Subject: six-axis handling arm for hatcheries

We build handling robots and sell them from our catalogue through integrators to hatcheries and food plants. We need a six-axis arm with a gripper, complete and ready to fix to the floor. It lifts full chick boxes off a stack two at a time, work that now wears out people's backs. Plan for 1,000 a year.

A box is open on top, with slots in its sides, measures 600 × 450 × 135 mm and weighs 5.5 kg full. Its rim is 12 mm high and stands 20 mm out from the walls. Boxes come in pairs, end to end, 10 mm apart. The arm must carry 45 kg, gripper included, and reach 2.05 m to the wrist centre. It must set boxes on the floor 1.4 m from its own axis and build stacks 1.8 m high there, in any direction with no dead sector. Each main axis should reach 150°/s, and the arm should return to a taught point within 0.1 mm.

The arm alone may weigh 500 kg. Whatever stands on the floor, cables aside, gets 1.2 × 1.2 m. The rooms are washed down with disinfectant, so the arm must be sealed to IP67. They run at 5 to 45 °C.

The tool face is ISO 9409-1-100-6-M8. Our controller stays in its own cabinet. It has six drive outputs of 400 V, 25 A each and 60 A for a second, 24 V for brakes and electronics, and an RS-485 link. Sites have air at 6 bar.

Boxes must stay held if air or power fails. With motor power off, staff must be able to free any axis by hand, but not by leaning on something. After a weekend switched off the arm must still know where it stands.

We machine, weld, cut and bend sheet, mould, print and paint in house, and buy castings, forgings, extrusions, gears, motors and electronics from regular suppliers.

# The design

**What the boxes ask of the arm**

Two full boxes weigh 11 kg. A gripper long enough for both will weigh about 20 kg, so this job uses 31 of the 45 kg. I size the arm for all 45 kg (441 N), with the load's centre 200 mm beyond the tool face.

The stacks settle the stand. With the gripper hanging down, the wrist centre is 400 mm above the underside of a box. For the top box of a 1.8 m stack it must be 2,065 mm up. An arm bolted to the floor has its shoulder at 495 mm, and would need √(1,570² + 1,225²) = 1,991 mm from shoulder to wrist. It has 1,876 mm. On a stand 1,150 mm high the top box is easy, and a box on the floor can still be placed 1.57 m out.

The links are 175 mm forward to the shoulder, a 900 mm lower arm, and 960 mm of forearm set 175 mm above the elbow. Reach is 175 + 900 + √(960² + 175²) = 2,051 mm.

**Carrying the shoulder without a balancer**

My mass budget, still to be weighed, is 65 kg for the lower arm, 115 kg for elbow and forearm, and 25 kg for the wrist. At full stretch the shoulder holds 975 N m from the payload, 460 from the wrist, 1,240 from elbow and forearm and 290 from the lower arm: about 2,960 N m. A counterweight for half of that, 0.5 m behind the axis, would weigh 300 kg and break the 500 kg limit. A 28 N m motor through a 153:1 cycloidal reducer gives 28 × 153 × 0.8 = 3,430 N m, so the shoulder needs no balancer.

The elbow drive could sit at the shoulder and work through a rod. That would take 27 kg off the elbow, or 27 × 9.81 × 0.9 = 240 N m, but the rod would restrict the elbow's swing. I put the drive on the elbow axis. It needs about 1,040 N m there and its reducer is rated 1,400.

The swing axis has to be hollow for cables, so its motor stands 170 mm to one side. A 40/130 spur pair and a 42:1 hollow reducer make 136.5:1. The rated 1,420 N m only has to accelerate the arm. The peak of 3,550 N m against roughly 600 kg m² at full stretch reaches 175°/s in about half a second.

The lower arm hangs on one side only. The shoulder reducer's bearings take 7 kN m of tilting, twice the swing drive's peak, so a second cheek isn't needed.

**A wrist that can be hosed**

Motors in the wrist would be wet, bulky and far out. The three 0.9 kW motors stand at the elbow under a gasketed cover. Roll goes through a 40:1 gearbox and a 24/64 pair. Bend and turn go down a tube and a shaft inside it, then through mitre and spur gears to compact reducers. The price is many gears and shims.

| Axis | Needed, N m | Rated, N m |
|---|---|---|
| Roll | 441 × 0.335 = 148 | 235 |
| Bend | 148 | 220 |
| Turn, load 0.1 m off axis | 44 | 120 |

The roll bearings are only 68 mm apart. Payload and wrist put about 650 N m on them, or up to 9.5 kN on the front one, so they are preloaded tapered rollers. An eccentric bush under the roll gearbox sets that mesh to about 2 arcmin at the joint.

**Castings, plate and bar**

At 1,000 a year patterns and dies pay. Base, turning frame, lower arm, forearm and tilting housing are sand-cast ductile iron for stiffness. The lower arm is a box with 8 mm walls round a core held in four windows; these stay open, with a drain under the hub. The forearm narrows to 114 × 88 mm with 7 mm walls. Some 350 N m there, times 2.5 for acceleration, gives about 16 MPa.

The elbow housing, its cover, the wrist fork and the wrist covers are gravity die-cast aluminium, because iron would weigh 2.6 times as much out there. They need draft and 1 to 2 mm of stock on faces in the parting. The elbow nose is sand cast. Paired bores that centre a reducer's input gear are held in position to 0.03 mm at the motor and 0.07 mm at the reducer.

Spur gears are hobbed and case hardened, and a gear shop grinds the flanks to grade 5. Shafts are turned and ground alloy steel. The stand is welded stainless: 100 × 5 mm tube legs, 6 mm aprons and a 20 mm top. The arm stands on three feet, so an unmachined plate can't make it rock.

**Full circle, and stops**

A fixed stop 24 mm wide and a 32 mm pin at 195 mm radius would cost 56/195 rad, or 16° of swing. The pin tips a lever instead, and the axis stops just past 180° either way. The peak torque puts 18 kN on the pin and bends it, over the 65 mm that it stands out, to as much as 380 MPa at its socket. Shoulder and elbow stop on rubber buffers over steel bushes. On a plain bush the washer that holds the rubber would stand 2 mm proud, and a hard overrun would hit it and its screw first. So the rubber has a lip, which a 20 mm washer holds on a 16 mm neck of the bush, 3 mm inside the 26 mm that take the blow.

**Holding two boxes**

Suction on an open, slotted box won't hold. Four jaws reach 18 mm under the rims instead. A 32 mm cylinder with a 16 mm rod pulls each one in with π/4 × (32² − 16²) × 0.6 = 362 N. With the rims gripped, 2 mm of stroke is left to clamp with. From 25 to 5 °C a 600 mm HDPE box shrinks by nearly that, so the buyer must give the boxes' tolerance, and the cylinders must stand further in. A 10 mm tongue on each side jaw enters the gap between the boxes, so each is clamped by itself. The frame is 40 mm slotted profile. Opening the jaws takes up to 37 mm of free room round the pair.

A bistable valve stays where it was when power fails, and check valves trap the air in the cylinders.

**Cables, brakes and memory**

A power bundle and a signal-and-air bundle rise through the 70 mm bore of axis 1, wind round the frame and climb the lower arm in clamps. A conduit hangs from elbow to wrist, with slack for the roll, and coiled hoses go on to the gripper.

The housing behind the base holds two boards. One reads six resolvers and counts motor turns from a battery when the supply is off. The other releases any one brake from its own button, using the cabinet's 24 V. The buttons lie 6 mm below the face of a slotted guard. The shoulder brake holds 36 × 153 = 5,500 N m, against the 2,960 needed.

**Assembly and service**

The stand is welded and anchored first, through eight holes; the anchors are still to be chosen for the floor. On the bench, base and frame are joined through the swing reducer, then come shoulder, lower arm and elbow. Forearm, nose and nested shafts go on as one unit, then the wrist. The tilting housing is swung through its range before the bend reducer is screwed tight. Then the harness is laid, base and elbow are closed, and the base is leak-tested through its own port. The finished arm is screwed to the stand, and the gripper to the arm. Thirteen oil plugs and a drain valve serve the gear cases, and drilled marks show each joint's zero.

**Check against the brief**

- Payload 45 kg: met on static torque at full stretch.
- Reach: met, 2,051 mm.
- Floor at 1.4 m: met, 1.57 m. Stack of 1.8 m: met, with 200 mm of lift above it.
- No dead sector: met, ±180°.
- 150°/s: met by the gearing, to be tested under full load. At 4,500 rpm the slowest main axis, the shoulder, makes 176°/s. Lifting the full load at full stretch and 175°/s takes 9 kW at the joint and 11 from the 5 kW motor, as a short overload, with its own voltage at 380 of 400 V. Its torque curve must show 150°/s, or it needs a faster winding.
- 0.1 mm: to be tested. There are no encoders on the outputs. Play in the roll mesh and gearbox, 2.9 arcmin at the joint, can move the tool face by 0.11 mm, so the controller must approach each point from one side.
- Arm under 500 kg: 445 kg by the budget, to be weighed.
- Floor space: met, 1,044 × 960 mm over the junction boxes.
- IP67 and 5 to 45 °C: to be tested on the arm. On the stand, boxes of IP66 alone would miss it, and an exhaust silencer in the wall of the valve's box would let water in. Both boxes are rated IP66 and IP67, for jets as well as dipping, and the exhaust leaves through a gland by a hose to a silencer outside the washed rooms, which is one more line to lay.
- Disinfectant: not shown. The blackened oil plugs must be stainless and the gripper's bare aluminium anodised, and the buyer must name the agent.
- Tool face and supplies: met; the largest motor draws 20 A at standstill and 41 A at its capped peak.
- Boxes held on failure: to be tested for leakage. A jaw must move about 15 mm before it lets go.
- Hand release: met. With the cabinet's 24 V alone, nobody could free a person pinned by the arm in a power cut. So a 24 V battery unit comes with the arm and is wired into the cabinet, where it keeps the buttons' line up. Half an hour of the largest brake, which takes 0.9 A, uses 0.45 of its 1.3 Ah. With no balancer the arm drops when the shoulder or elbow brake opens, so a printed steel sign under the buttons tells staff to sling or prop it first.
- Position after a weekend: battery life to be tested.

Weak spots: the shoulder motor can reach 8.5 kN m, but the swing bearing is rated for 8 kN m of tilting, and the arm's weight and acceleration, 175 mm in front of it, take about 1 of that. The controller therefore caps the peak at 7 kN m. With the arm stretched upright that still makes 8.8: its acceleration pulls with 4.4 kN, 313 mm above the bearing. The cap must come down to 6. The conduit is bent too tightly at the ends of the ±400° roll, so the controller keeps the roll within ±180°; whether the conduit lasts at that is still to be tried. With this gripper the bend axis is kept within about ±90°, and on this stand the shoulder under about 135°. After a crash at full speed the stop pin is replaced. Whether it stops the arm isn't worked out: 600 kg m² at 175°/s carry 2.8 kJ, for which it needs a crush sleeve.

design.py (build123d, millimetres) builds the pieces and their assembly, and ends with product, the parts list, where each made piece names the folder of its shop programs. Its other words: bodies: what moves as one, the first standing still; joins: how the copies of a body hold; joints: a tree, each at 0 in the pose drawn; stops: copies that meet at the end of a range; couples: gears, screws, belts and cables; followers: pushed along until they touch; order: each copy with the way it comes from, and how far; show: about six seconds of the product at work; stands: false if it is held, hung or bolted down; mounted: what a wall, door or bench holds; pushed: stays until it is moved on; yearly: how many are made in a year; spec: the ratings, loads, sizes and flows of such a product; drives: what moves each axis; tools: tool points with their payload; harnesses: wires and cables with their ends, holds and runs, cut to length; tolerances: datums, sizes and fits that matter, by piece. Part 1 of 7:

FILE: design.py
"""Each link is drawn about its own joint: x forward, y to the robot's left, z up, with the lower arm upright
and the forearm level. Round pieces are drawn about z."""

import math
from bisect import bisect
from collections import namedtuple
from functools import cache
from itertools import accumulate

from build123d import *


UP, DOWN, FORE, AFT, LEFT, RIGHT = (0, 0, 1), (0, 0, -1), (1, 0, 0), (-1, 0, 0), (0, 1, 0), (0, -1, 0)

# ---------------------------------------------------------------- axes
SHOULDER_X, SHOULDER_Z = 175, 495
LOWER_ARM, ELBOW_OFFSET, FOREARM, FLANGE_X = 900, 175, 960, 135
POSE = {"swing": -22, "shoulder": 41, "elbow": -14, "roll": 0, "bend": 63, "turn": -26}
LIMITS = {"swing": (-180, 180), "shoulder": (-90, 150), "elbow": (-180, 75), "roll": (-400, 400), "bend": (-125, 120), "turn": (-400, 400)}

# ---------------------------------------------------------------- shop standards
STOCK, DIE_STOCK = 3, 2  # on the machined faces of castings, and on those that lie in the parting of a die
DRAFT, SCALLOP_FLARE = 2, 14
EDGE, SMALL_EDGE = 0.5, 0.2  # chamfers on turned edges, and on low shoulders
LEAD_IN = 0.8  # chamfer at the mouth of a seat
PLAY = 0.04  # comes off a spigot
PRESS, ALLOY_PRESS = 0.02, 0.08  # interference of a pressed bearing ring in steel or iron, and in aluminium, which grows away from it when warm
DRILL_POINT = 140
ZERO_MARK, MARK_POINT = (4, 1.5), 118  # diameter and depth; angle of the jobber drill
PITCH = {3: 0.5, 4: 0.7, 5: 0.8, 6: 1, 8: 1.25, 10: 1.5, 12: 1.75, 14: 2, 16: 2}
FINE_PITCH = 1.5  # of DIN 908 plugs, EN 60423 glands and bulkhead unions
CLEARANCE = {3: 3.4, 4: 4.5, 5: 5.5, 6: 6.6, 8: 9, 10: 11, 12: 13.5, 14: 15.5, 16: 18}
HEAD = {3: 5.5, 4: 7, 5: 8.5, 6: 10, 8: 13, 10: 16, 12: 18, 14: 21, 16: 24}  # ISO 4762
KEY = {12: (4, 4, 2.5), 16: (5, 5, 3), 22: (6, 6, 3.5), 28: (8, 7, 4), 30: (6, 4, 2.5)}  # DIN 6885 by shaft: width, height, depth in the shaft
KEY_LENGTH, KEY_ROOM = 10, 0.3


def evenly(count, start=0.0):
    return tuple(start + 360 * k / count for k in range(count))


def polar(radius, angle):
    return radius * math.cos(math.radians(angle)), radius * math.sin(math.radians(angle))


# ---------------------------------------------------------------- pedestal
PEDESTAL_HEIGHT, TOP_LENGTH, TOP_WIDTH, TOP_THICK, TOP_AHEAD = 1150, 760, 820, 20, 10
LEG, LEG_WALL, LEG_RADIUS, LEG_INSET = 100, 5, 8, 8
LEG_X, LEG_Y = (TOP_LENGTH - LEG) / 2 - LEG_INSET, (TOP_WIDTH - LEG) / 2 - LEG_INSET
APRON_DEPTH, APRON_THICK = 265, 6
FLOOR_LENGTH, FLOOR_WIDTH, FLOOR_THICK, ANCHOR_INSET = 900, 960, 15, 35
LEG_LENGTH = PEDESTAL_HEIGHT - TOP_THICK - FLOOR_THICK
BOX_SIZE, BOX_DEPTH, BOX_SCREW_Y, BOX_SCREW_Z = 300, 150, 120, 165
STRAP_LENGTH, STRAP_WIDTH, STRAP_THICK, STRAP_END = 540, 40, 8, 20
BOX_WALL, BOX_LID, BOX_HALF = 3, 20, BOX_SIZE / 2 - 4
VALVE_LENGTH, VALVE_WIDTH, VALVE_HEIGHT, VALVE_AT, VALVE_SCREWS = 150, 32, 18, (-25, 0, 21), [(16, 0), (-16, 0)]
VALVE_PORTS = [(-15, -1), (15, -1), (0, 1), (60, 1), (-26, 1)]  # along the valve, and its side: two outlets above; supply, plug and exhaust below

# ---------------------------------------------------------------- bought drives
Motor = namedtuple("Motor", "size length flange spigot bolts screw shaft reach collar tap sockets", defaults=[26])  # sockets: from the rear end
LARGE_MOTOR = Motor(160, 271, 14, 130, 185, 10, 28, 55, 6, 8)
MEDIUM_MOTOR = Motor(130, 240, 12, 110, 145, 8, 22, 58, 23, 8)
UPRIGHT_MOTOR = MEDIUM_MOTOR._replace(length=230, sockets=40)
MOTOR_LID, MOTOR_LID_THICK, MOTOR_HEAD, MOTOR_NOTCH = 136, 14, 64, 43  # the notches let a key reach the flange screws
SMALL_MOTOR = Motor(80, 170, 8, 70, 90, 5, 16, 44, 14, 6)
SPIGOT_HEIGHT, SOCKET_PITCH, SOCKET_HEIGHT = 4, 34, 10
SOCKET_PAD = (70, 36, 5)  # length, width and height of the block under a sealed motor's sockets
GEARHEAD_LENGTH, GEARHEAD_NOSE, GEARHEAD_RATIO = 62, 43, 40
GEARHEAD_NECK, GEARHEAD_WIDTH, GEARHEAD_FLANGE, GEARHEAD_SCREWS = 60, 120, 15, [(u * 50, v * 28) for u in (1, -1) for v in (1, -1)]
ECCENTRIC, ECCENTRIC_LENGTH, THROW, COLLAR, COLLAR_THICK = 68, 9, 0.4, 84, 8

# z = 0 is the face that the case's flange is screwed to; the output face lies at z = out
Reducer = namedtuple("Reducer", "flange body rear thick out bolts count screw carrier out_bolts out_angles out_screw bore ratio")
SWING_REDUCER = Reducer(320, 276, 35, 25, 77, 298, 16, 12, 240, 200, evenly(12, 15), 14, 118, 42)
SHOULDER_REDUCER = SWING_REDUCER._replace(rear=47, out_angles=(*range(182, 359, 22), 73, 90, 107), bore=48, ratio=153)
ELBOW_REDUCER = Reducer(240, 200, 24, 18, 57, 220, 16, 10, 168, 140, (*range(0, 181, 18), 250, 270, 290), 10, 40, 141)
BEND_REDUCER = Reducer(140, 112, 22, -12, 36, 126, 12, 6, 98, 80, evenly(6, 30), 8, 30, 69)
TURN_REDUCER = Reducer(114, 88, 24, 10, 29, 102, 10, 5, 72, 48, evenly(8, 22.5), 6, 24, 47)
CARRIER_PROUD, CARRIER_SEAT = 8, 4
CORD, THIN_CORD, GROOVE_DEPTH, GROOVE_WIDTH = 2.5, 1.5, 2, 3.4  # O-rings, squeezed 20%
THIN_DEPTH, THIN_WIDTH = 1.2, 2  # the groove of the thin cord

# ---------------------------------------------------------------- gears
PRESSURE_ANGLE, BACKLASH, FLANK_GRADE = 20, 0.1, 5  # after hardening a gear shop grinds all flanks, to this grade of ISO 1328
SET_BACKLASH = 0.02  # on each gear of axis 4, whose centres are set by an eccentric bush: 2 arcmin at the joint, of which run-out takes a third
Gear = namedtuple("Gear", "module teeth width backlash", defaults=[BACKLASH])
SWING_PINION, SWING_WHEEL = Gear(2, 40, 26), Gear(2, 130, 22)
ROLL_PINION, ROLL_WHEEL = Gear(2, 24, 22, SET_BACKLASH), Gear(2, 64, 22, SET_BACKLASH)
WRIST_PINION, SHAFT_WHEEL, CHEEK_WHEEL = Gear(1.5, 44, 14), Gear(1.5, 64, 12), Gear(1.5, 84, 9)
SHIM, TUBE_SHIM = 0.5, 1  # packs that are chosen at assembly, to set each mitre gear's mesh and each bearing pair's preload
Mitre = namedtuple("Mitre", "teeth face web back hub bore")  # web and back: from the apex
MITRE_MODULE, SPIRAL_ANGLE, RIGHT_HAND, LEFT_HAND, MESHING_LEAD = 2, 35, 1, -1, -360
SMALL_MITRE, TUBE_MITRE, BEND_MITRE = Mitre(20, 8, 16, 32, 19, 12), Mitre(32, 10, 37, 70, 37, 30), Mitre(32, 10, 33, 62.5, 19, 12)


def centres(a, b):
    return a.module * (a.teeth + b.teeth) / 2


# ---------------------------------------------------------------- base
FOOT_CIRCLE, FOOT_TOP, FOOT_ANGLES, FOOT_RIB_Y = 520, 30, evenly(3), 40
FOOT_PAD, SKIRT_Z = 66, 2  # it stands on three pads
BOTTOM_Z, BOTTOM_OPENING, BOTTOM_PLATE, BOTTOM_THICK, BOTTOM_RIM = 10, 400, 436, 3, 25
BOTTOM_SCREWS = [polar(211, a) for a in evenly(16, 11.25)]
BRIDGE_TOP = 138  # joins the front ribs, and carries the zero mark
DRAIN_RADIUS, DRAIN_ANGLE = 71, 150  # under the reducer's bore; a hose is plugged on through the rear of the base
TEST_PORT = (*polar(190, 100), 100)  # on the shoulder, between two ribs: the closed base is leak-tested through it
SWING_SEAT_Z, BASE_CEILING, BASE_REAR = 105, 80, -272
BASE_SKIN = [(0, SKIRT_Z), (246, SKIRT_Z), (236, 78), (232, 86), (224, 92), (156, 120), (146, 120), (143, 112), (0, 112)]
BASE_ROOM = [(0, SKIRT_Z), (BOTTOM_OPENING / 2, SKIRT_Z), (BOTTOM_OPENING / 2, BOTTOM_RIM), (230, BOTTOM_RIM), (224, 70), (216, 79), (168, 99), (152, 99), (134, 77), (36, 77), (36, 112), (0, 112)]
FOOT_PLAN = [(215, -68), (291, -54), (291, 54), (215, 68)]  # with a straight toe to stand on in the mill
REAR_BOX = [(SKIRT_Z, -277.5, -140, 201), (160, -274.6, -168, 196), (200, -273.9, -176, 152)]  # z, rear x, front x, half width
REAR_BOX_HOLLOW = 218  # the stop pin swings inside this radius
BASE_MOUTH = [(-150, 20), (150, 20), (150, 143), (128, 165), (-128, 165), (-150, 143)]
BASE_CLAMP, EARTH_STUD = (-165, 0, 54), (-158, 72, 54)
GUIDE_PINS = [polar(FOOT_CIRCLE / 2, a) for a in (125, -125)]
LEVER_AT, LEVER_LENGTH, LEVER_WIDTH, LEVER_THICK, LEVER_TILT = (-203, 0, 117), 62, 24, 20, 40  # the stop pin tips it over, and is stopped just past 180 degrees either way
LEVER_PIVOT, LEVER_HUB, LEVER_SHOULDER, LEVER_THREAD, LEVER_SLOT = 16, 30, 45, 18, LEVER_THICK + 2
LEVER_CHEEK, LUG_TOP = LEVER_AT[0] + LEVER_THICK + 1, 145  # a lug backs the lever right behind the pin, so the pivot is spared
LUG_Y = round((LUG_TOP - LEVER_AT[2]) * math.tan(math.radians(LEVER_TILT)) + LEVER_WIDTH / 2 / math.cos(math.radians(LEVER_TILT)), 1)
HOOD_FLANGE = [(-182, 6), (182, 6), (182, 160), (146, 194), (-146, 194), (-182, 160)]
HOOD_CUP = [(-160, 10), (160, 10), (160, 150), (136, 174), (-136, 174), (-160, 150)]
HOOD_SCREWS = [(s * y, z) for s in (1, -1) for y, z in ((171, 30), (171, 145), (70, 184))]
GASKET_SHEET, GASKET = 2, 1.5  # as cut, and as squeezed
HOOD_WALL, HOOD_FLANGE_THICK, HOOD_REAR = 6, 8, -382
HOOD_FRONT = BASE_REAR - GASKET
POWER_SOCKET, SIGNAL_SOCKET, AIR_INLETS = (75, 118), (112, 48), [(30, 45), (62, 45)]  # y, z on the rear wall
Socket = namedtuple("Socket", "d flange screws screw")
M40_SOCKET, M23_SOCKET = Socket(44, 62, 50, 4), Socket(24, 38, 28, 3)
BOARD_X, BOARD_THICK, BOARD_LENGTH, BOARD_HOLE_INSET = -362, 1.6, 124, 5
BOARD_Y, MEASURING_Z, MEASURING_WIDTH, BRAKE_Z, BRAKE_WIDTH = -62, 66, 76, 132, 44
BUTTON_PITCH, BUTTON_ROW = 16, 5
BUTTON_HOLE, SWITCH_HEIGHT, BUTTON_GAP = 10, 5.1, 0.3
GUARD_LENGTH, GUARD_WIDTH, GUARD_THICK, GUARD_SLOT, GUARD_SCREWS = 130, 36, 12, 17, [(57, 0), (-57, 0)]  # the buttons lie 6 below its face
SIGN_LENGTH, SIGN_WIDTH, SIGN_THICK, SIGN_Z = 130, 60, 1, 85  # on the rear wall, under the guard
HOOD_PAD_X = HOOD_REAR + 15  # pads inside the rear wall keep every thread in it blind
HOOD_STUD = (BOARD_X + 2, 124, 100)
BATTERY_AT, BATTERY_SIZE, BATTERY_SCREWS = (BOARD_X, 24, 110), (32, 58, 17), [(0, 35), (0, -35)]
BRAKE_AMPS = (0.6, 0.9, 0.6, 0.35, 0.35, 0.35)
SLEEVE_BOLTS, SWING_FACE_RING = 102, 172.5

# ---------------------------------------------------------------- turning frame
FRAME_Z = SWING_SEAT_Z + SWING_REDUCER.out
SWING_MOTOR_X, SWING_MOTOR_Z = -centres(SWING_PINION, SWING_WHEEL), 330
SWING_WHEEL_Z, CENTRE_GEAR, CENTRE_BORE, CENTRE_BOLTS, FRAME_CEILING = 273, 116, 84, 100, 301
SHOULDER_FACE, SHOULDER_MOTOR_Y = -50, 60
DRUM = [(0, 168), (164, 179), (167, 200), (164, 275), (160, 295), (150, 311), (134, 322), (110, 330), (0, 342)]
POD = [(0, 228), (40, 234), (54, 246), (60, 270), (62, 312), (0, 312)]
POD_ROOM = [(0, 250), (44, 250), (44, 265), (48, 272), (48, FRAME_CEILING - 1), (0, FRAME_CEILING - 1)]  # narrower under the pinion, behind the rear clamp's thread
SHOULDER_RING = [(0, -53), (168, -53), (171, 0), (170, 20), (166, 29), (158, 33), (146, 33), (142, 28), (134, 28), (128, 44), (118, 58), (110, 63), (0, 63)]
SHOULDER_ROOM = [(0, -53), (134, -53), (133, -6), (122, 8), (100, 38), (61, 38), (61, 63), (0, 63)]
RING_PAD = [(160, -26), (178, -22), (178, 22), (160, 26)]  # on the front and the top of the ring
NECK = [(205, 20, 150, -80, 90, 2.6), (250, 20, 205, -66, 88, 2.6), (310, 50, 255, -48, 62, 2.6), (380, 75, 305, -44, 34, 2.6), (450, 90, 332, -36, 20, 2.6)]
REAR_WEB = [(-72, 310), (90, 310), (90, 600), (42, 600), (-64, 470)]
CABLE_NECK, CABLE_NECK_TOP = 108, 362  # lifts the cable seal, so that the bundles twist over a longer stretch
CABLE_WINDOW = [(-48, CABLE_NECK_TOP), (58, CABLE_NECK_TOP), (12, 444), (-46, 444)]
LIFTING_EYE, EYE_OPENING = [(-28, 505), (90, 560), (110, 662), (-28, 664)], [(-10, 572), (62, 646), (-10, 646)]
STOP_PIN_X, STOP_PIN_Z, STOP_PIN_D, STOP_PIN_LENGTH = 195, 225, 32, 100
STOP_PIN_SOCKET = 35  # takes the blow; the screw only keeps the pin in
SHOULDER_STOPS, STOP_LUG = (-122, 182), 40  # lugs, from upright toward the front
STOP_BUTTRESSES = [[(-64, 318), (66, 318), (8, 392), (-38, 392)], [(112, 244), (172, 262), (172, 294), (100, 312)]]  # carry each lug's blow into the drum
SHOULDER_PLUGS = [(-12, 120), (-121, -10), (12, -120)]  # fill, level and drain
SWING_PLUGS = (252, 288)  # the upper one sets the level, half way up the teeth of the spur pair; the hollow neck takes the oil's swelling
PINION_PLUG = (SWING_MOTOR_X, 70, 284)  # on the pod: a look at the pinion's teeth
FRAME_PLUGS = [*((SHOULDER_X + x, 54, SHOULDER_Z + z) for x, z in SHOULDER_PLUGS), *((0, 168, z) for z in SWING_PLUGS), PINION_PLUG]
BRACKET_X, BRACKET_Y, BRACKET_Z, BRACKET_SCREWS = -14, 36, 468, 40
FRAME_CLAMPS = [((-234, 0, 264), AFT), ((0, -170, 255), RIGHT)]
FRAME_CLAMP_THREAD = 11  # stays blind in the wall of the oil room

# ---------------------------------------------------------------- lower arm
ARM_INNER, ARM_PARTING, HUB_FLOOR, ARM_WALL = -103, -160, -165, 8
ARM_FOOT = [(82, ARM_INNER), (132, -143), (135, ARM_PARTING), (131, -212), (72, -256)]  # half sections at the two axes
ARM_HEAD = [(62, ARM_INNER), (98, -143), (101, ARM_PARTING), (97, -204), (46, -236)]
SHOULDER_SEAT = SHOULDER_FACE - SHOULDER_REDUCER.out
ELBOW_FACE = -88
ELBOW_SEAT = ELBOW_FACE - ELBOW_REDUCER.out
FOOT_STEP, HEAD_STEP = 250, 708  # the inner face runs between these
INNER_WINDOWS, INNER_WINDOW = (436, 633), (62, 86)
OUTER_WINDOWS = [(100, 104, 50), (832, 82, 42)]  # z, width, height
SHOULDER_BUFFER, ELBOW_BUFFER = (62, ARM_INNER, 208), (58, -136, 745)
BUFFER_RADIUS, BUFFER_THICK, BUFFER_BUSH = 29, 25, 26
BUFFER_SPIGOT, BUFFER_SEAT = 32, 24  # the bush stands in a bored seat, which takes the blow
BUFFER_NECK, BUFFER_LIP = 16, 5  # the washer holds the rubber by a lip round the bush's neck, and stays inside the bush's diameter
ARM_CLAMPS = [(0, -256, 180), (0, -244, 730)]
ARM_PADS = [(s * 38, z) for s in (1, -1) for z in (230, 490)]  # for the user's equipment
PLATE_PADS = [(350, 104, 64, 5), (287, 76, 30, 14)]  # for the rating plate and the foundry's stamp: z, width, height, corner
HUB_HOLES = ((0, 10), (LOWER_ARM, 18))  # z, diameter
ARM_DRAIN = (0, -215, -73)  # under the shoulder hub: wash water that comes in at the windows runs out while the arm stands upright

# ---------------------------------------------------------------- elbow housing and cover
RIM_Y, ELBOW_SIDE, ELBOW_WEB, ELBOW_MOTOR_Y = -50, -75, -62, -35
ELBOW_PARTING = RIM_Y + 1
MOTOR_WALL, GEAR_FLOOR, NOSE_REAR, NOSE_FLANGE, NOSE_FRONT = 137, 149, 215, 230, 335
COVER_WALL, COVER_SIDE, LOBE_SIDE = 6, 155, 220
FOAM_SHEET, FOAM_GAP, SPACER = 3, 2, 10  # the cover's closed-cell gasket as cut, and as squeezed; a spacer ring at each screw keeps that gap
COVER_ROWS = [  # over the wrist motors: y, and the corners as x, z, radius; it overhangs the lobe at the rear
    (RIM_Y, [(172, 10, 14), (-78, 10, 14), (-149, 95, 16), (-149, 192, 90), (-108, 313, 26), (-25, 331, 150), (172, 324, 14)]),
    (85, [(172, 15, 14), (-76, 15, 14), (-143, 95, 16), (-143, 191, 90), (-103, 308, 28), (-24, 326, 150), (172, 319, 14)]),
    (140, [(172, 17, 14), (-70, 17, 14), (-132, 93, 16), (-130, 189, 100), (-94, 299, 34), (-20, 320, 130), (172, 314, 14)]),
    (COVER_SIDE, [(172, 19, 14), (-56, 19, 14), (-112, 88, 16), (-107, 185, 120), (-73, 273, 44), (-10, 296, 90), (172, 293, 14)])]
LOBE_ROWS = [  # over the elbow motor; its front end is the housing's wall
    (RIM_Y, [(159, -98, 18), (70, -121, 200), (-35, -117, 80), (-87, -78, 44), (-116, 100, 30), (159, 236, 28)]),
    (130, [(159, -94, 18), (62, -114, 200), (-34, -110, 76), (-81, -75, 42), (-109, 92, 30), (159, 202, 28)]),
    (206, [(158, -91, 18), (50, -109, 200), (-33, -104, 70), (-76, -73, 40), (-102, 70, 32), (158, 160, 28)]),
    (LOBE_SIDE, [(157, -80, 18), (40, -97, 200), (-30, -92, 60), (-66, -66, 36), (-89, 54, 34), (157, 138, 28)])]
LOBE_CHAMFER = [(70, 228), (180, 180), (180, 240), (70, 240)]  # x, y
SIDE_PLATE = [*LOBE_ROWS[0][1][:4], (-107, 45, -4), *COVER_ROWS[0][1][2:6], (159, 324, 18)]  # under both; a hollow corner has a negative radius
CAST_WALL = [(-220, -100), (134, -100), (132.6, ELBOW_PARTING), (136.4, 250), (-220, 250)]  # x, y: the room behind the motor wall, which leans for the die
GEAR_CASE = [  # x, and the corners as y, z, radius about the forearm; it runs on from the cover
    (129, [(-78, -50, 40), (-58, -120, 36), (112, -116, 50), (156, -64, 50), (156, 125, 16), (98, 144, 190), (-61, 153, 30), (-78, 138, 14)]),
    (NOSE_REAR + DIE_STOCK, [(-98, -42, 60), (-60, -116, 44), (108, -112, 56), (149, -62, 56), (149, 116, 30), (96, 137, 150), (-62, 146, 34), (-98, 92, 50)])]
GEAR_ROOM = [(-72, -34, 30), (-46, -96, 30), (102, -99, 44), (136, -57, 44), (136, 107, 18), (94, 124, 60), (-48, 130, 20), (-72, 88, 30)]  # at its floor
NOSE_SHOULDER = [(-90, -40, 60), (-50, -106, 60), (70, -104, 60), (110, -50, 60), (110, 56, 60), (56, 96, 80), (-40, 96, 60), (-90, 44, 60)]
NOSE_HANDLES, NOSE_NECK, NOSE_RADIUS = (262, 254, 280), 86, 78  # the gear case rounds off over this shoulder into the neck
NOSE_SCREWS = [(-81, 84, 160), (-36, 130, 105), (32, 126, 90), (102, 119, 70), (135, 56, 0), (135, -40, 0), (102, -94, -55), (20, -100, -90), (-54, -96, -125)]  # y, z, and where the scallop opens
NOSE_DOWELS = [(-85, -28), (134, 10)]
NOSE_ROOM = [(0, NOSE_REAR - STOCK), (50, NOSE_REAR - STOCK), (50, 250), (74, 254), (72, 278), (50, 282), (50, NOSE_FRONT + STOCK), (0, NOSE_FRONT + STOCK)]
NOSE_PLUGS, NOSE_PLUG_X = [(68, 98, 70), (64, -84, -80)], 240
ROLL_MOTOR_ANGLE, BEND_MOTOR_ANGLE, TURN_MOTOR_ANGLE = -40, 20, 95  # round the forearm, from the left
ROLL_MOTOR = polar(centres(ROLL_PINION, ROLL_WHEEL), ROLL_MOTOR_ANGLE)
ECCENTRIC_AT = tuple(a + b for a, b in zip(ROLL_MOTOR, polar(THROW, ROLL_MOTOR_ANGLE - 90)))  # in its middle position the throw lies across the line of centres
BEND_MOTOR, TURN_MOTOR = (polar(centres(WRIST_PINION, SHAFT_WHEEL), a) for a in (BEND_MOTOR_ANGLE, TURN_MOTOR_ANGLE))
ELBOW_STOP = [(78, 132), (140, 40), (186, 70), (124, 158)]  # meets a buffer at each end of the range
STOP_GUSSET = [(-128, [(128, 126), (140, 126), (136, 146), (128, 146)]), (-72, [(121, 116), (149, 110), (148, 290), (128, 290)])]  # y, outline: it runs out up the side of the housing
ELBOW_EAR = (-108, -100, 92)
ELBOW_PADS = [(70, -81, 286), (-56, -81, 286), (-60, -81, 210)]  # for the user's equipment
ELBOW_PLUGS = [(86, RIM_Y, 0), (0, RIM_Y, -86)]  # under the cover
RIM_EARS = [(-113, 31, 200), (-85, -85, 225)]  # x, z, and where the scallop opens
RIM_SCREWS, RIM_EAR = [(-108, 285, 160), (-140, 155, 180), *RIM_EARS, (84, -107, -80)], 14
TOP_SCREWS, TOP_EAR = [(15, 314, 90), (-68, 305, 105)], 68  # their scallops end this far from the rim, and cored wells go on down to the seats
EAR_SCREWS, LOBE_SCREWS, EAR_THICK = [(161, 272), (161, 184)], [(180, 78), (180, -70)], 13
SENSOR_OUTLET = (99, 2)
GLANDS, LAMP_GLAND, AIR_OUTLETS, LOBE_FACE = [(-20, 24), (22, 24)], (150, 40), [(84, 30), (114, 30)], 157
LAMP_AT, LAMP_SCREWS, LAMP_SHEET, LAMP_PAD = (296, 134, 130), [(122, 100), (136, 86)], 4, 258

# ---------------------------------------------------------------- forearm and its shafts
FOREARM_REAR, WRIST_SEAM, WRIST_SPIGOT = 337, 758, 90
FOREARM_ROWS = [(328, -74, 74, -74, 74, 2), (365, -73, 73, -72, 72, 2), (440, -66, 66, -53, 53, 2.6), (560, -60, 60, -46, 46, 3.2),
                (665, -57, 57, -44, 44, 3.4), (700, -78, 73, -55, 55, 3.6), (738, -113, 99, -73, 73, 4.2), (772, -118, 103, -75, 75, 4.6)]
FOREARM_ROOM = [(362, -30, 30, -30, 30, 2), (392, -62, 62, -56, 56, 2.2), (440, -59, 59, -46, 46, 2.6), (560, -53, 53, -39, 39, 3.2),
                (665, -50, 50, -37, 37, 3.4), (712, -72, 66, -44, 44, 3.6), (742, -92, 82, -45, 45, 4)]
SPINDLE_REAR, SPINDLE_BOLTS, ROLL_WHEEL_BOLTS, ROLL_BEARINGS = 216, 102, 64, (222, 290)
ROLL_WHEEL_X, TUBE_WHEEL_X, SHAFT_WHEEL_X, TUBE_REAR = 186, 169, 151, 165
WRIST_SCREWS = [(y, s * 58) for s in (1, -1) for y in (-42, -14, 14, 42)]

# ---------------------------------------------------------------- wrist, about its centre
FORK_REAR, CROSS_X = WRIST_SEAM - FOREARM, -centres(CHEEK_WHEEL, CHEEK_WHEEL)
FORK_GAP, FORK_LEFT, FORK_RIGHT, FORK_SCREW_X = 66, 84, -101, -181
Cheek = namedtuple("Cheek", "radius half rear corner")  # the side view: a drum about the bend axis, a waist, and a body behind it
FORK_ROWS = [(0, Cheek(88, 78, -207, 8)), (0.45, Cheek(87, 77, -206, 8)), (0.8, Cheek(86.3, 76.3, -205.2, 14)), (1, Cheek(85, 75.5, -204.5, 42))]  # from the middle to each side face
LID_ROWS = [(-DIE_STOCK, Cheek(85, 75.5, -201.5, 40)), (14, Cheek(84.4, 75, -201, 40)), (24, Cheek(80, 73, -198, 44)), (26, Cheek(64, 58, -187, 36))]
WAIST_RADIUS = 120
FORK_ROOM, FORK_POCKET = [(-188, -41), (-126, -41), (-96, -11), (-96, 11), (-126, 41), (-188, 41)], [(-188, 20), (-126, 20), (-126, 41), (-148, 63), (-188, 63)]  # round the mitre gears, and beside the screws
FORK_THROAT = [(100, -100), (100, 100), (-170, 100), (-85, 14), (-85, -14), (-170, -100)]
LEFT_FLOOR, RIGHT_FLOOR, BEND_FACE, CHEEK_POCKET, POCKET_WAIST = 78, -95, -78, 67, 48
CARTRIDGE, CARTRIDGE_BOLTS, CARTRIDGE_START = 70, 82, 46
OIL_WAYS = [(-179, 22), (-179, -22)]  # join both cheeks to the room of the mitre gears, so that they share one oil bath
TILT_PLUG = (0, 8, 73)  # turned up to fill and down to drain
TILT_RADIUS, TILT_HALF, TILT_NOSE, TURN_FACE = 79, 62, 58, 88
TRUNNION_COLLAR, TRUNNION_FACE = 104, 64  # holds the seal outside the trunnion bearing
BEND_SEAT = BEND_FACE + BEND_REDUCER.out
LID_CROWN = [(0, 20), (64, 20), (61, 28), (57, 30), (41, 30), (37, 33), (0, 33)]  # two round steps over the bend axis
LID_ROOM = [(0, -DIE_STOCK), (CHEEK_POCKET, -DIE_STOCK), (CHEEK_POCKET - 1, 15), (63, 18), (18, 20), (14, 24), (0, 24)]  # over each wheel and its screw
LID_PAD, LEFT_PAD, RIGHT_PAD, LID_THICK = (-190, -106, -56, 56), 36, 32, 10
LID_SCREWS = [*((*polar(78, a), a) for a in (-81, -27, 27, 81)), *((x, s * z, s * a) for s in (1, -1) for x, z, a in ((-76, 62, 90), (-183, 56, 135)))]  # x, z, and where the scallop opens
LID_PLUGS = [(-146, 28), (-146, -28)]
HOSE_PAD, HOSE_SHEET = (-186, 0, 79), 3  # out of the flange's swing
HOSE_STRAP_X, HOSE_STRAP_WIDTH, HOSE_STRAP_SEAT, HOSE_STRAP_SCREWS = -88, 30, 33, (-8, -38)
TOOL_CIRCLE, TOOL_ANGLES, TOOL_PIN = 100, evenly(6, 30), 8  # ISO 9409-1-100-6-M8

# ---------------------------------------------------------------- turned pieces: (diameter, length) from z = 0
Turned = namedtuple("Turned", "outer bore", defaults=[()])
SLEEVE = Turned([(120, 6), (80 - PLAY, 234)], [(70, 240)])
SLEEVE_GROOVE = (17, 80 - 2 * GROOVE_DEPTH, GROOVE_WIDTH)  # z, diameter, width
STOP_PIN = Turned([(STOP_PIN_D - PLAY, STOP_PIN_LENGTH)], [(13, STOP_PIN_LENGTH - 15), (20, 15)])
BUFFER_POST = Turned([(BUFFER_SPIGOT - PLAY, BUFFER_SEAT), (BUFFER_BUSH, BUFFER_THICK - BUFFER_LIP), (BUFFER_NECK, BUFFER_LIP)], [(CLEARANCE[10], BUFFER_SEAT + BUFFER_THICK)])
SWING_PINION_BLANK = Turned([(84, 26), (40, 10)], [(22, 36)])
SWING_WHEEL_BLANK = Turned([(264, 22)], [(CENTRE_GEAR, 4), (CENTRE_BORE, 18)])
ROLL_PINION_BLANK = Turned([(52, 22), (36, 14)], [(22, 36)])
ECCENTRIC_BLANK = Turned([(COLLAR, COLLAR_THICK), (ECCENTRIC - PLAY / 2, ECCENTRIC_LENGTH)], [(GEARHEAD_NECK - 4, COLLAR_THICK + ECCENTRIC_LENGTH)])
ECCENTRIC_GROOVE = (COLLAR_THICK + 2, ECCENTRIC - 2 * THIN_DEPTH, THIN_WIDTH)
ROLL_SHIM = 0.5  # chosen at assembly to preload the tapered bearings
ROLL_WHEEL_BLANK = Turned([(132, 22), (88, 14 - ROLL_SHIM)], [(43, 30), (80, 6 - ROLL_SHIM)])
WRIST_PINION_BLANK = Turned([(69, 14), (30, 17)], [(16, 31)])
TUBE_WHEEL_BLANK = Turned([(99, 12), (38, 35)], [(30, 47)])
SHAFT_WHEEL_BLANK = Turned([(99, 12), (19, 2)], [(12, 14)])
CHEEK_WHEEL_BLANK = Turned([(129, 9), (20, 6)], [(12, 15)])
RING_ROOM = 0.15  # beside the rear tube bearing, so that the roll wheel seats on the spindle and only traps the ring
SPINDLE = Turned([(80 + PRESS, 94), (87, 2), (120, 25), (60 - PLAY, 5)], [(47, 9 + RING_ROOM), (44, 8 - RING_ROOM), (40, 109)])
DRIVE_TUBE = Turned([(30, 60), (34, 12), (35, 505), (34, 12), (30, 47)], [(24 - PRESS / 2, 5), (22, 6), (20, 614), (22, 6), (24 - PRESS / 2, 5)])
TUBE_GROOVES, CLIP_GROOVE, TUBE_KEYS = (3.2, 633), (29, 0.8), (20, 615)
DRIVE_SHAFT = Turned([(12, 13.5), (15 + PRESS / 2, 12), (17, 611.5), (15 + PRESS / 2, 13), (12, 16)])
CROSS_SHAFT = Turned([(12, 39), (16, 18 - SHIM), (12, 24 + SHIM)])
KEY_INSET = 7  # from a shaft's end to the middle of its key
CARTRIDGE_SLEEVE = Turned([(CARTRIDGE - PLAY, 32), (94, 6)], [(32 - PRESS / 2, 10), (28, 18), (32 - PRESS / 2, 10)])
CARTRIDGE_GROOVE = (23, CARTRIDGE - 2 * GROOVE_DEPTH, GROOVE_WIDTH)
MITRE_SPACER = Turned([(17, 14 - SHIM)], [(12.2, 14 - SHIM)])
TOOL_FLANGE = Turned([(TURN_REDUCER.bore + 6 - PLAY, 3), (125, 18)], [(12, 15), (63, 6)])
PILOT_DISC = Turned([(40 - PLAY, 10), (63 - PLAY, 5.5)])
Bearing = namedtuple("Bearing", "bore outside width")
ROLL_BEARING, TUBE_BEARING, SHAFT_BEARING = Bearing(80, 110, 20), Bearing(30, 47, 9), Bearing(15, 24, 5)
CROSS_BEARING, TRUNNION_BEARING = Bearing(12, 32, 10), Bearing(70, 90, 10)
SWING_SEAL, ROLL_SEAL = Bearing(80, 100, 10), Bearing(120, 140, 12)
TUBE_SEAL, SHAFT_SEAL, TRUNNION_SEAL, SEAL_GAP = Bearing(34, 44, 7), Bearing(15, 22, 5), Bearing(70, 90, 7), 1  # the gap lies between a seal and its bearing

# ---------------------------------------------------------------- gripper, below the flange face
GRIPPER_LENGTH, GRIPPER_WIDTH, RAIL, CAP_THICK = 1260, 460, 40, 3
RAIL_SLOT = [(4.1, 20), (4.1, 16), (10, 16), (10, 13), (4.5, 7.5)]  # half of an 8 mm T-slot
CENTRE_WIDTH, CENTRE_THICK, CARRIER_WIDTH, CARRIER_THICK = 200, 12, 110, 8
RAIL_Y, END_RAIL_X = (GRIPPER_WIDTH - RAIL) / 2, (GRIPPER_LENGTH - RAIL) / 2
CARRIER_Z, END_CARRIER_X = -CENTRE_THICK - RAIL - CARRIER_THICK, 570
CYLINDER_LENGTH, CYLINDER_WIDTH, CYLINDER_HEIGHT, CYLINDER_NOSE, STROKE = 68, 110, 48, 22, 30
SQUEEZE, PORT_Y = 2, 11  # the stroke that is left when a jaw meets the rim, so that it clamps; the two ports, either side of the rod
CYLINDER_SCREWS = [(x, s * 21) for x in (-46, -76) for s in (1, -1)]  # behind the jaw's face, with the cylinder drawn in
JAW_SCREWS = [(s * 30, z) for z in (14, -14) for s in (1, -1)]
END_JAW_WIDTH, END_LEDGE_WIDTH, JAW_EAR, SIDE_JAW_WIDTH = 444, 220, 50, 270
CRATE_LENGTH, CRATE_WIDTH, CRATE_HEIGHT, CRATE_RIM, CRATE_LIP, LEDGE_Z = 600, 450, 135, 20, 12, -142
STOP_REACH, STOP_HEIGHT, STOP_THICK, STOP_SCREWS = 45, 28, 10, (11, 23)  # the tongue between the boxes; heights from the end of the jaw's bend
CRATE_X = (CRATE_LENGTH + STOP_THICK) / 2
END_JAW_X, SIDE_JAW_Y, JAW_THICK, LEDGE = CRATE_X + CRATE_LENGTH / 2, CRATE_WIDTH / 2, 3, 15
CYLINDER_Z = CARRIER_Z - CYLINDER_HEIGHT / 2
MANIFOLD_Y, MANIFOLD_SCREWS, SIDE_CARRIER_WIDTH = 135, [(0, 17), (0, -17)], 160
DISTRIBUTOR_AT, DISTRIBUTOR_SIZE, DISTRIBUTOR_SCREWS = (68, -70), (26, 70), [(0, 28), (0, -28)]

# ---------------------------------------------------------------- cable clamps
CLAMP_LENGTH, CLAMP_WIDTH, CLAMP_HEIGHT, CLAMP_PITCH, CLAMP_SCREW = 72, 24, 36, 38, 45
BASE_BORES, TRUNK_BORES, ARM_BORES = (24, 17), (29, 17), (20, 16)  # power bundle, signal bundle
CABLE_SEAL_Z, CABLE_SEAL_THICK, CABLE_SEAL_SQUEEZE, CABLE_SEAL_HOLES = 346, 14, 2.2, [(-19, 0), (15, 0)]


# ================================================================ modelling helpers
def facing(at, way, turn=0):
    """A place whose z points along way."""
    return Plane(tuple(at), x_dir=LEFT if way[0] else FORE, z_dir=way).location * Rot(0, 0, turn)


def point(place, *at):
    return tuple((place * Pos(*at)).position)


def heading(place, way):
    return tuple((place * Pos(*way)).position - place.position)


def bolt_circle(at, way, d, angles):
    return [point(facing(at, way), *polar(d / 2, a), 0) for a in angles]


def at_x(x):
    return Plane.YZ.offset(x)


def at_y(y):
    return Plane.XZ.offset(-y)


def at_z(z):
    return Plane.XY.offset(z)


def corners(u0, u1, v0, v1):
    return [(u0, v0), (u1, v0), (u1, v1), (u0, v1)]


def neighbours(points):
    return zip([points[-1], *points], points, [*points[1:], points[0]])


def inset(points, by):
    """The polygon with each side moved inward."""
    hand = math.copysign(1, sum(p[0] * q[1] - q[0] * p[1] for _, p, q in neighbours(points)))
    moved = []
    for a, p, b in neighbours([Vector(p) for p in points]):
        m, n = (Vector(0, 0, hand).cross(side.normalized()) for side in (p - a, b - p))
        moved.append(tuple(p + (m + n) * by / (1 + m.dot(n)))[:2])
    return moved


def outline(points, radius=0):
    with BuildSketch() as sketch:
        with BuildLine():
            Polyline(*points, close=True)
        make_face()
        if radius:
            fillet(sketch.vertices(), radius)
    return sketch.sketch.face()


def lofted(plane, rows, radius=0):
    """A solid with straight sides through (level, polygon) rows."""
    return Solid.make_loft([(plane(level) * outline(points, radius)).outer_wire() for level, points in rows], ruled=True)


def drafted(plane, points, low, high, parting, radius=0, draft=DRAFT):
    """A web from low to high that is largest at the parting; a negative draft gives a window."""
    levels = sorted({low, high, min(max(parting, low), high)})
    return lofted(plane, [(v, inset(points, abs(v - parting) * math.tan(math.radians(draft)))) for v in levels], radius)


def prism(plane, points, low, high, radius=0):
    return Solid.extrude(plane(low) * outline(points, radius), plane(high).origin - plane(low).origin)


def revolved(profile, at=(0, 0, 0), way=UP):
    """A solid of revolution from (radius, height) points."""
    return facing(at, way) * Solid.revolve(Plane.XZ * outline(profile), 360, Axis.Z)


def rod(d, low, high, at=(0, 0, 0), way=UP, bore=0):
    return revolved(corners(bore / 2, d / 2, low, high), at, way)


def boss(at, way, d, depth, stock=STOCK):
    """A drafted round pad whose finished top lies at the point."""
    return revolved([(0, -depth), (d / 2 + (depth + stock) * math.tan(math.radians(DRAFT)), -depth), (d / 2, stock), (0, stock)], at, way)


def full_section(x, y0, y1, z0, z1, n):
    """A rounded section across x (n = 2: an ellipse, 4: nearly square) whose halves lean in from the parting z = 0."""
    y, half, edges = (y0 + y1) / 2, (y1 - y0) / 2, []
    for high in (z1, z0):
        lean = math.tan(math.radians(DRAFT)) * abs(high)
        turns = [k * math.pi / 400 for k in range(401)]
        rise = [math.sin(t) ** (2 / n) if 0 < k < 400 else 0 for k, t in enumerate(turns)]
        fine = [Vector(x, y + (half - lean * r) * math.copysign(abs(math.cos(t)) ** (2 / n), math.cos(t)), high * r) for t, r in zip(turns, rise)]
        run = [0, *accumulate((b - a).length for a, b in zip(fine, fine[1:]))]
        spots = [(bisect(run, s) - 1, s) for s in (run[-1] * k / 12 for k in range(1, 12))]
        points = [fine[0], *(fine[i] + (fine[i + 1] - fine[i]) * ((s - run[i]) / (run[i + 1] - run[i])) for i, s in spots), fine[-1]]
        ways = [Vector(0, -lean, way * high).normalized() * (run[-1] / 12) for way in (1, -1)]
        edges.append(Edge.make_spline(points, ways, parameters=list(range(13)), scale=False))
    return Wire(edges)


def sculpted(rows, plane=Plane.XY, count=20):
    """A smooth solid through (x, y0, y1, z0, z1, n) rows, on curves that never overshoot them."""
    rates = [[(v - u) / (b[0] - a[0]) for u, v in zip(a, b)] for a, b in zip(rows, rows[1:])]
    slopes = [rates[0], *([2 * p * q / (p + q) if p * q > 0 else 0 for p, q in zip(a, b)] for a, b in zip(rates, rates[1:])), rates[-1]]
    sections = []
    for i in range(count):
        x = rows[0][0] + (rows[-1][0] - rows[0][0]) * i / (count - 1)
        k = min(bisect([r[0] for r in rows], x), len(rows) - 1) - 1
        h = rows[k + 1][0] - rows[k][0]
        t = (x - rows[k][0]) / h
        sections.append(plane * full_section(*((1 + 2 * t) * (1 - t) ** 2 * a + t * (1 - t) ** 2 * h * p + t * t * (3 - 2 * t) * b + t * t * (t - 1) * h * q
                                               for a, b, p, q in zip(rows[k], rows[k + 1], slopes[k], slopes[k + 1]))))
    return Solid.make_loft(sections)


def rounded(points):
    """A closed line round (u, v, radius) corners."""
    arcs = []
    for (a, p, b), (_, _, radius) in zip(neighbours([Vector(u, v) for u, v, _ in points]), points):
        back, ahead = (a - p).normalized(), (b - p).normalized()
        reach = abs(radius) / math.tan(math.radians(back.get_angle(ahead)) / 2)
        arcs.append(Edge.make_tangent_arc(p + back * reach, -back, p + ahead * reach))
    return Wire([edge for _, arc, after in neighbours(arcs) for edge in (arc, Edge.make_line(arc @ 1, after @ 0))])


def with_radius(points, radius):
    return [(u, v, radius) for u, v in points]


def shrunk(points, by):
    """Rounded corners, with each side moved inward."""
    return [(*moved, radius - by) for moved, (_, _, radius) in zip(inset([p[:2] for p in points], by), points)]


def mixed(a, b, share):
    return [mixed(p, q, share) for p, q in zip(a, b)] if isinstance(a, (list, tuple)) else a + (b - a) * share


def faired(plane, rows, section=rounded, count=None):
    """A smooth solid from the first (level, sizes) row to the last; the rows between pull it as handles pull a Bezier curve."""
    count, sections = count or 2 * len(rows) - 2, []
    for k in range(count):
        row = rows
        while len(row) > 1:
            row = mixed(row[:-1], row[1:], k / (count - 1))
        level, sizes = row[0]
        sections.append(plane(level) * section(sizes))
    return Solid.make_loft(sections, ruled=count == 2)


def scallop(seat, radius, length, rise=0, reach=40, back=0):
    """The round-bottomed hollow for a screw. It opens toward the seat's x and runs along its z, while its floor climbs by rise."""
    def section(r, shift):
        tip = shift - r / math.sin(math.radians(SCALLOP_FLARE))
        half = (shift + reach - tip) * math.tan(math.radians(SCALLOP_FLARE))
        return [(tip, 0, r), (shift + reach, -half, 2), (shift + reach, half, 2)]
    return seat * faired(at_z, [(z, section(radius + z * math.tan(math.radians(DRAFT / 2)), rise * z / length)) for z in (-back, length)])


def stepped(steps, inside=False):
    """The (radius, z) line along a turned piece's outside or bore, with its sharp edges chamfered."""
    sign, line, z = -1 if inside else 1, [], 0
    for k, (d, length) in enumerate(steps):
        rises = (sign * (d - steps[n][0]) / 2 if 0 <= n < len(steps) else d for n in (k - 1, k + 1))
        first, last = (0 if rise < 0 else SMALL_EDGE if EDGE < rise < 1.2 else EDGE for rise in rises)
        line += [(d / 2 - sign * first, z), (d / 2, z + first)] if first else [(d / 2, z)]
        z += length
        line += [(d / 2, z - last), (d / 2 - sign * last, z)] if last else [(d / 2, z)]
    return list(dict.fromkeys(line))


def length_of(piece):
    return sum(length for _, length in piece.outer)


def turned(piece):
    bore = stepped(piece.bore, inside=True) if piece.bore else [(0, 0), (0, length_of(piece))]
    return revolved(stepped(piece.outer) + bore[::-1])


def groove(z, d, width):
    return rod(d + 10, z, z + width, bore=d)


class Seat(namedtuple("Seat", "name spots way d height cored fit island", defaults=[0, 0, 0])):
    """A round milled face or bore with its floor at each spot. cored: the hole that is there already; fit: the length that locates; island: a spigot left standing."""

    def shape(self):
        r, inner = self.d / 2, self.island / 2
        if self.island:
            return revolved([(inner, 0), (r, 0), (r, self.height), (0, self.height), (0, self.fit), (inner - LEAD_IN, self.fit), (inner, self.fit - LEAD_IN)])
        mouth = [(r, self.fit - LEAD_IN), (r + LEAD_IN, self.fit), (r + LEAD_IN, self.height)] if self.fit else [(r, self.height)]
        return revolved([(0, 0), (r, 0), *mouth, (0, self.height)])


class Flat(namedtuple("Flat", "name spots way length width height radius", defaults=[32])):
    """A milled rectangle or keyway with its floor at each spot."""

    def shape(self):
        with BuildSketch() as plan:
            if self.length == 2 * self.radius:
                SlotOverall(self.width, self.length, rotation=90)
            else:
                RectangleRounded(self.length, self.width, self.radius)
        return Solid.extrude(plan.sketch.face(), (0, 0, self.height))


class Holes(namedtuple("Holes", "name spots way d depth kind spot fine tip", defaults=["drill", None, False, DRILL_POINT])):
    """Drilled, tapped or reamed holes below each spot. spot: diameter and height of a spot face or counterbore above it."""

    @property
    def pitch(self):
        return FINE_PITCH if self.fine else PITCH[self.d]

    @property
    def drill(self):
        """Diameter and full depth of the drilled hole."""
        if self.kind == "tap":
            return round(self.d - self.pitch, 1), self.depth + 2 * self.pitch
        return {"ream": (self.d - 0.2, self.depth + 1), "ream to the floor": (self.d - 0.2, self.depth)}.get(self.kind, (self.d, self.depth))

    def shape(self):
        (d, depth), r = self.drill, self.d / 2
        tip = [(0, -depth - d / 2 / math.tan(math.radians(self.tip / 2)))] + ([(d / 2, -depth), (d / 2, -self.depth)] if depth > self.depth else [])
        top = [(r, 0), (self.spot[0] / 2, 0), (self.spot[0] / 2, self.spot[1]), (0, self.spot[1])] if self.spot else [(r, 1), (0, 1)]
        return revolved([*tip, (r, -self.depth), *top])


def machine(cuts):
    """Takes the listed cuts out of the part that is being built."""
    for cut in cuts:
        tool = cut.shape()
        add([facing(spot, cut.way) * tool for spot in cut.spots], mode=Mode.SUBTRACT)


def named(cuts, name):
    return next(cut for cut in cuts if cut.name == name)


def motor_cuts(name, motor, at, way, wall, cored=0, tapped=0):
    """Spigot bore and four threads for a flange motor. tapped: their depth, where the pad is too thin for the usual one."""
    return [Seat(f"{name} spigot bore", [point(facing(at, way), 0, 0, -wall)], way, motor.spigot, wall + 1, cored, wall),
            Holes(f"{name} threads", bolt_circle(at, way, motor.bolts, evenly(4, 45)), way, motor.screw, tapped or 2.5 * motor.screw + 2, "tap")]


def case_spots(reducer, at, way):
    return bolt_circle(at, way, reducer.bolts, evenly(reducer.count, 180 / reducer.count))


def case_cuts(name, reducer, at, way, cored):
    """Spigot bore and ring of threads for a reducer's case."""
    depth = reducer.rear + 1
    return [Seat(f"{name} spigot bore", [point(facing(at, way), 0, 0, -depth)], way, reducer.body, depth + 1, cored, depth),
            Holes(f"{name} threads", case_spots(reducer, at, way), way, reducer.screw, 2 * reducer.screw + 2, "tap")]

def carrier_cuts(name, reducer, at, way, cored):
    """Clearance face and pilot recess for a reducer's carrier."""
    return [Seat(f"{name} clearance", [point(facing(at, way), 0, 0, CARRIER_SEAT)], way, reducer.body + 6, 2 * STOCK, cored),
            Seat(f"{name} pilot", [at], way, reducer.carrier, CARRIER_SEAT + 1, cored, CARRIER_SEAT)]


def zero_marks(way, *spots):
    """Drilled dots; those on the two sides of a joint line up at its zero, where its turn count is reset."""
    return Holes("zero marks", spots, way, *ZERO_MARK, tip=MARK_POINT)


def keyway_cut(shaft, heights):
    width, _, depth = KEY[shaft]
    return Flat("keyways", [(shaft / 2 - depth, 0, z) for z in heights], FORE, width, KEY_LENGTH, depth + 1, width / 2)


def key_top(shaft):
    """From the axis to the top of the key."""
    return shaft / 2 + KEY[shaft][1] - KEY[shaft][2]


def hub_keyway(shaft, low, high):
    return prism(at_z, corners(0, key_top(shaft) + KEY_ROOM, -KEY[shaft][0] / 2, KEY[shaft][0] / 2), low, high)


def fitted_key(shaft, low, high):
    """The key that a bought shaft comes with."""
    return prism(at_z, corners(0, key_top(shaft), -KEY[shaft][0] / 2, KEY[shaft][0] / 2), low, high)


def half_tooth(module, teeth, radius, backlash):
    """Half the angle that an involute tooth takes up at a radius."""
    angle = math.radians(PRESSURE_ANGLE)
    there = math.acos(min(1, module * teeth / 2 * math.cos(angle) / radius))
    return math.degrees((math.pi / 2 - backlash / module) / teeth + math.tan(angle) - angle - math.tan(there) + there)


def tooth_gaps(gear):
    """What the hob takes out; a tooth stands on +x."""
    m, z = gear.module, gear.teeth
    root, tip = m * (z / 2 - 1.25), m * (z / 2 + 1.1)
    start = max(m * (z / 2 - 1), m * z / 2 * math.cos(math.radians(PRESSURE_ANGLE)))
    flank = [polar(r, 180 / z - half_tooth(m, z, r, gear.backlash)) for r in (start, (start + tip) / 2, tip)]
    other = [(x, -y) for x, y in flank]
    foot = flank[0][1] - 0.2 * m
    with BuildSketch() as gap:
        with BuildLine():
            ThreePointArc(*flank)
            Line(flank[-1], other[-1])
            ThreePointArc(*other)
            Polyline(other[0], (root, -foot), (root, foot), flank[0])
        make_face()
    one = Solid.extrude(gap.sketch.face(), (0, 0, gear.width))
    return [Rot(0, 0, a) * one for a in evenly(z, 180 / z)]


def spur_gear(blank, gear, cuts=()):
    """A turned blank with its teeth, and with screw holes or else a keyway."""
    with BuildPart() as part:
        add(turned(blank))
        add(tooth_gaps(gear), mode=Mode.SUBTRACT)
        machine(cuts)
        if not cuts:
            add(hub_keyway(blank.bore[0][0], 0, length_of(blank)), mode=Mode.SUBTRACT)
    return part.part


Angle = namedtuple("Angle", "base flange width thick")  # base lies below y = 0; the flange is drawn upward from the end of the bend


def bent(sheet, cuts=()):
    """A sheet with one square bend, whose inside radius is its thickness."""
    t = sheet.thick
    with BuildPart() as part:
        extrude(sheet.base, t, dir=UP)
        revolve(Plane.XZ * outline(corners(-sheet.width / 2, sheet.width / 2, 0, t)), Axis((0, 0, 2 * t), FORE), 90)
        extrude(Pos(0, t, 2 * t) * (Plane.XZ * sheet.flange), t, dir=LEFT)
        machine(cuts)
    return part.part


def blank(points, holes=(), radius=0):
    """A flat outline with (diameter, centres) holes."""
    with BuildSketch() as sketch:
        add(outline(points, radius))
        for d, spots in holes:
            with Locations(*spots):
                Circle(d / 2, mode=Mode.SUBTRACT)
    return sketch.sketch.face()


def centred(length, width):
    return corners(-length / 2, length / 2, -width / 2, width / 2)


def plate(face, thick, cuts=()):
    with BuildPart() as part:
        extrude(face, thick, dir=UP)
        machine(cuts)
    return part.part


# ================================================================ base
FOOT_BOLTS = bolt_circle((0, 0, FOOT_TOP), UP, FOOT_CIRCLE, FOOT_ANGLES)
SWING_OUT_SPOTS = bolt_circle((0, 0, BASE_CEILING), DOWN, SWING_REDUCER.out_bolts, SWING_REDUCER.out_angles)
BASE_CUTS = [
    Flat("foot pads", [(x, y, 0) for x, y, _ in FOOT_BOLTS], DOWN, FOOT_PAD + 2, 130, STOCK + 1),
    Seat("bottom plate recess", [(0, 0, BOTTOM_Z)], DOWN, BOTTOM_PLATE + 4, BOTTOM_Z - 1, BOTTOM_OPENING - 4),
    Holes("bottom plate threads", [(x, y, BOTTOM_Z) for x, y in BOTTOM_SCREWS], DOWN, 5, 9, "tap"),
    Seat("screw face", [(0, 0, BASE_CEILING)], DOWN, 232, STOCK + 1, 70),
    Seat("sleeve bore", [(0, 0, SWING_SEAT_Z + 8)], DOWN, 80, 34, 70, 33),
    Holes("carrier holes", SWING_OUT_SPOTS, DOWN, CLEARANCE[14], 33),
    Holes("sleeve threads", bolt_circle((0, 0, BASE_CEILING), DOWN, SLEEVE_BOLTS, evenly(4, 45)), DOWN, 6, 13, "tap"),
    Holes("drain thread", [(*polar(DRAIN_RADIUS, DRAIN_ANGLE), BASE_CEILING)], DOWN, 12, 24, "tap", fine=True),
    Seat("clamp and earth pads", [BASE_CLAMP, EARTH_STUD], DOWN, 40, STOCK + 1),
    Holes("clamp and earth threads", [BASE_CLAMP, EARTH_STUD], DOWN, 6, 16, "tap"),
    Holes("guide pin holes", [(x, y, 0) for x, y in GUIDE_PINS], DOWN, 12, 17, "ream"),
    *carrier_cuts("swing carrier", SWING_REDUCER, (0, 0, SWING_SEAT_Z), UP, 70),
    Seat("drain sump", [(*polar(DRAIN_RADIUS - 8, DRAIN_ANGLE), SWING_SEAT_Z - 4)], UP, 32, 5),
    Holes("foot holes", FOOT_BOLTS, UP, CLEARANCE[16], FOOT_TOP + 1, spot=(32, 8)),
    zero_marks(UP, (213, 0, BRIDGE_TOP)),
    Holes("test port", [TEST_PORT], UP, 16, 17, "tap", (26, 14), fine=True),
    Flat("lever stops", [(LEVER_CHEEK - 10, s * (LUG_Y - 12), LEVER_AT[2] - 1) for s in (1, -1)], UP, 44, 24, 31, 9),
    Flat("lever slot", [(LEVER_CHEEK - LEVER_SLOT / 2, 0, LEVER_AT[2] - LEVER_HUB / 2 - 1)], UP, LEVER_SLOT, 50, 46, LEVER_SLOT / 2),
    Flat("rear face", [(BASE_REAR, 0, 100)], AFT, 440, 240, 2 * STOCK),
    Holes("lever pivot hole", [(LEVER_CHEEK - LEVER_SHOULDER, 0, LEVER_AT[2])], AFT, LEVER_PIVOT, 27, "ream", (26, 6)),
    Holes("lever thread", [(LEVER_CHEEK, 0, LEVER_AT[2])], AFT, 12, LEVER_THREAD + 3, "tap"),
    Holes("hood threads", [(BASE_REAR, y, z) for y, z in HOOD_SCREWS], AFT, 6, 13, "tap")]
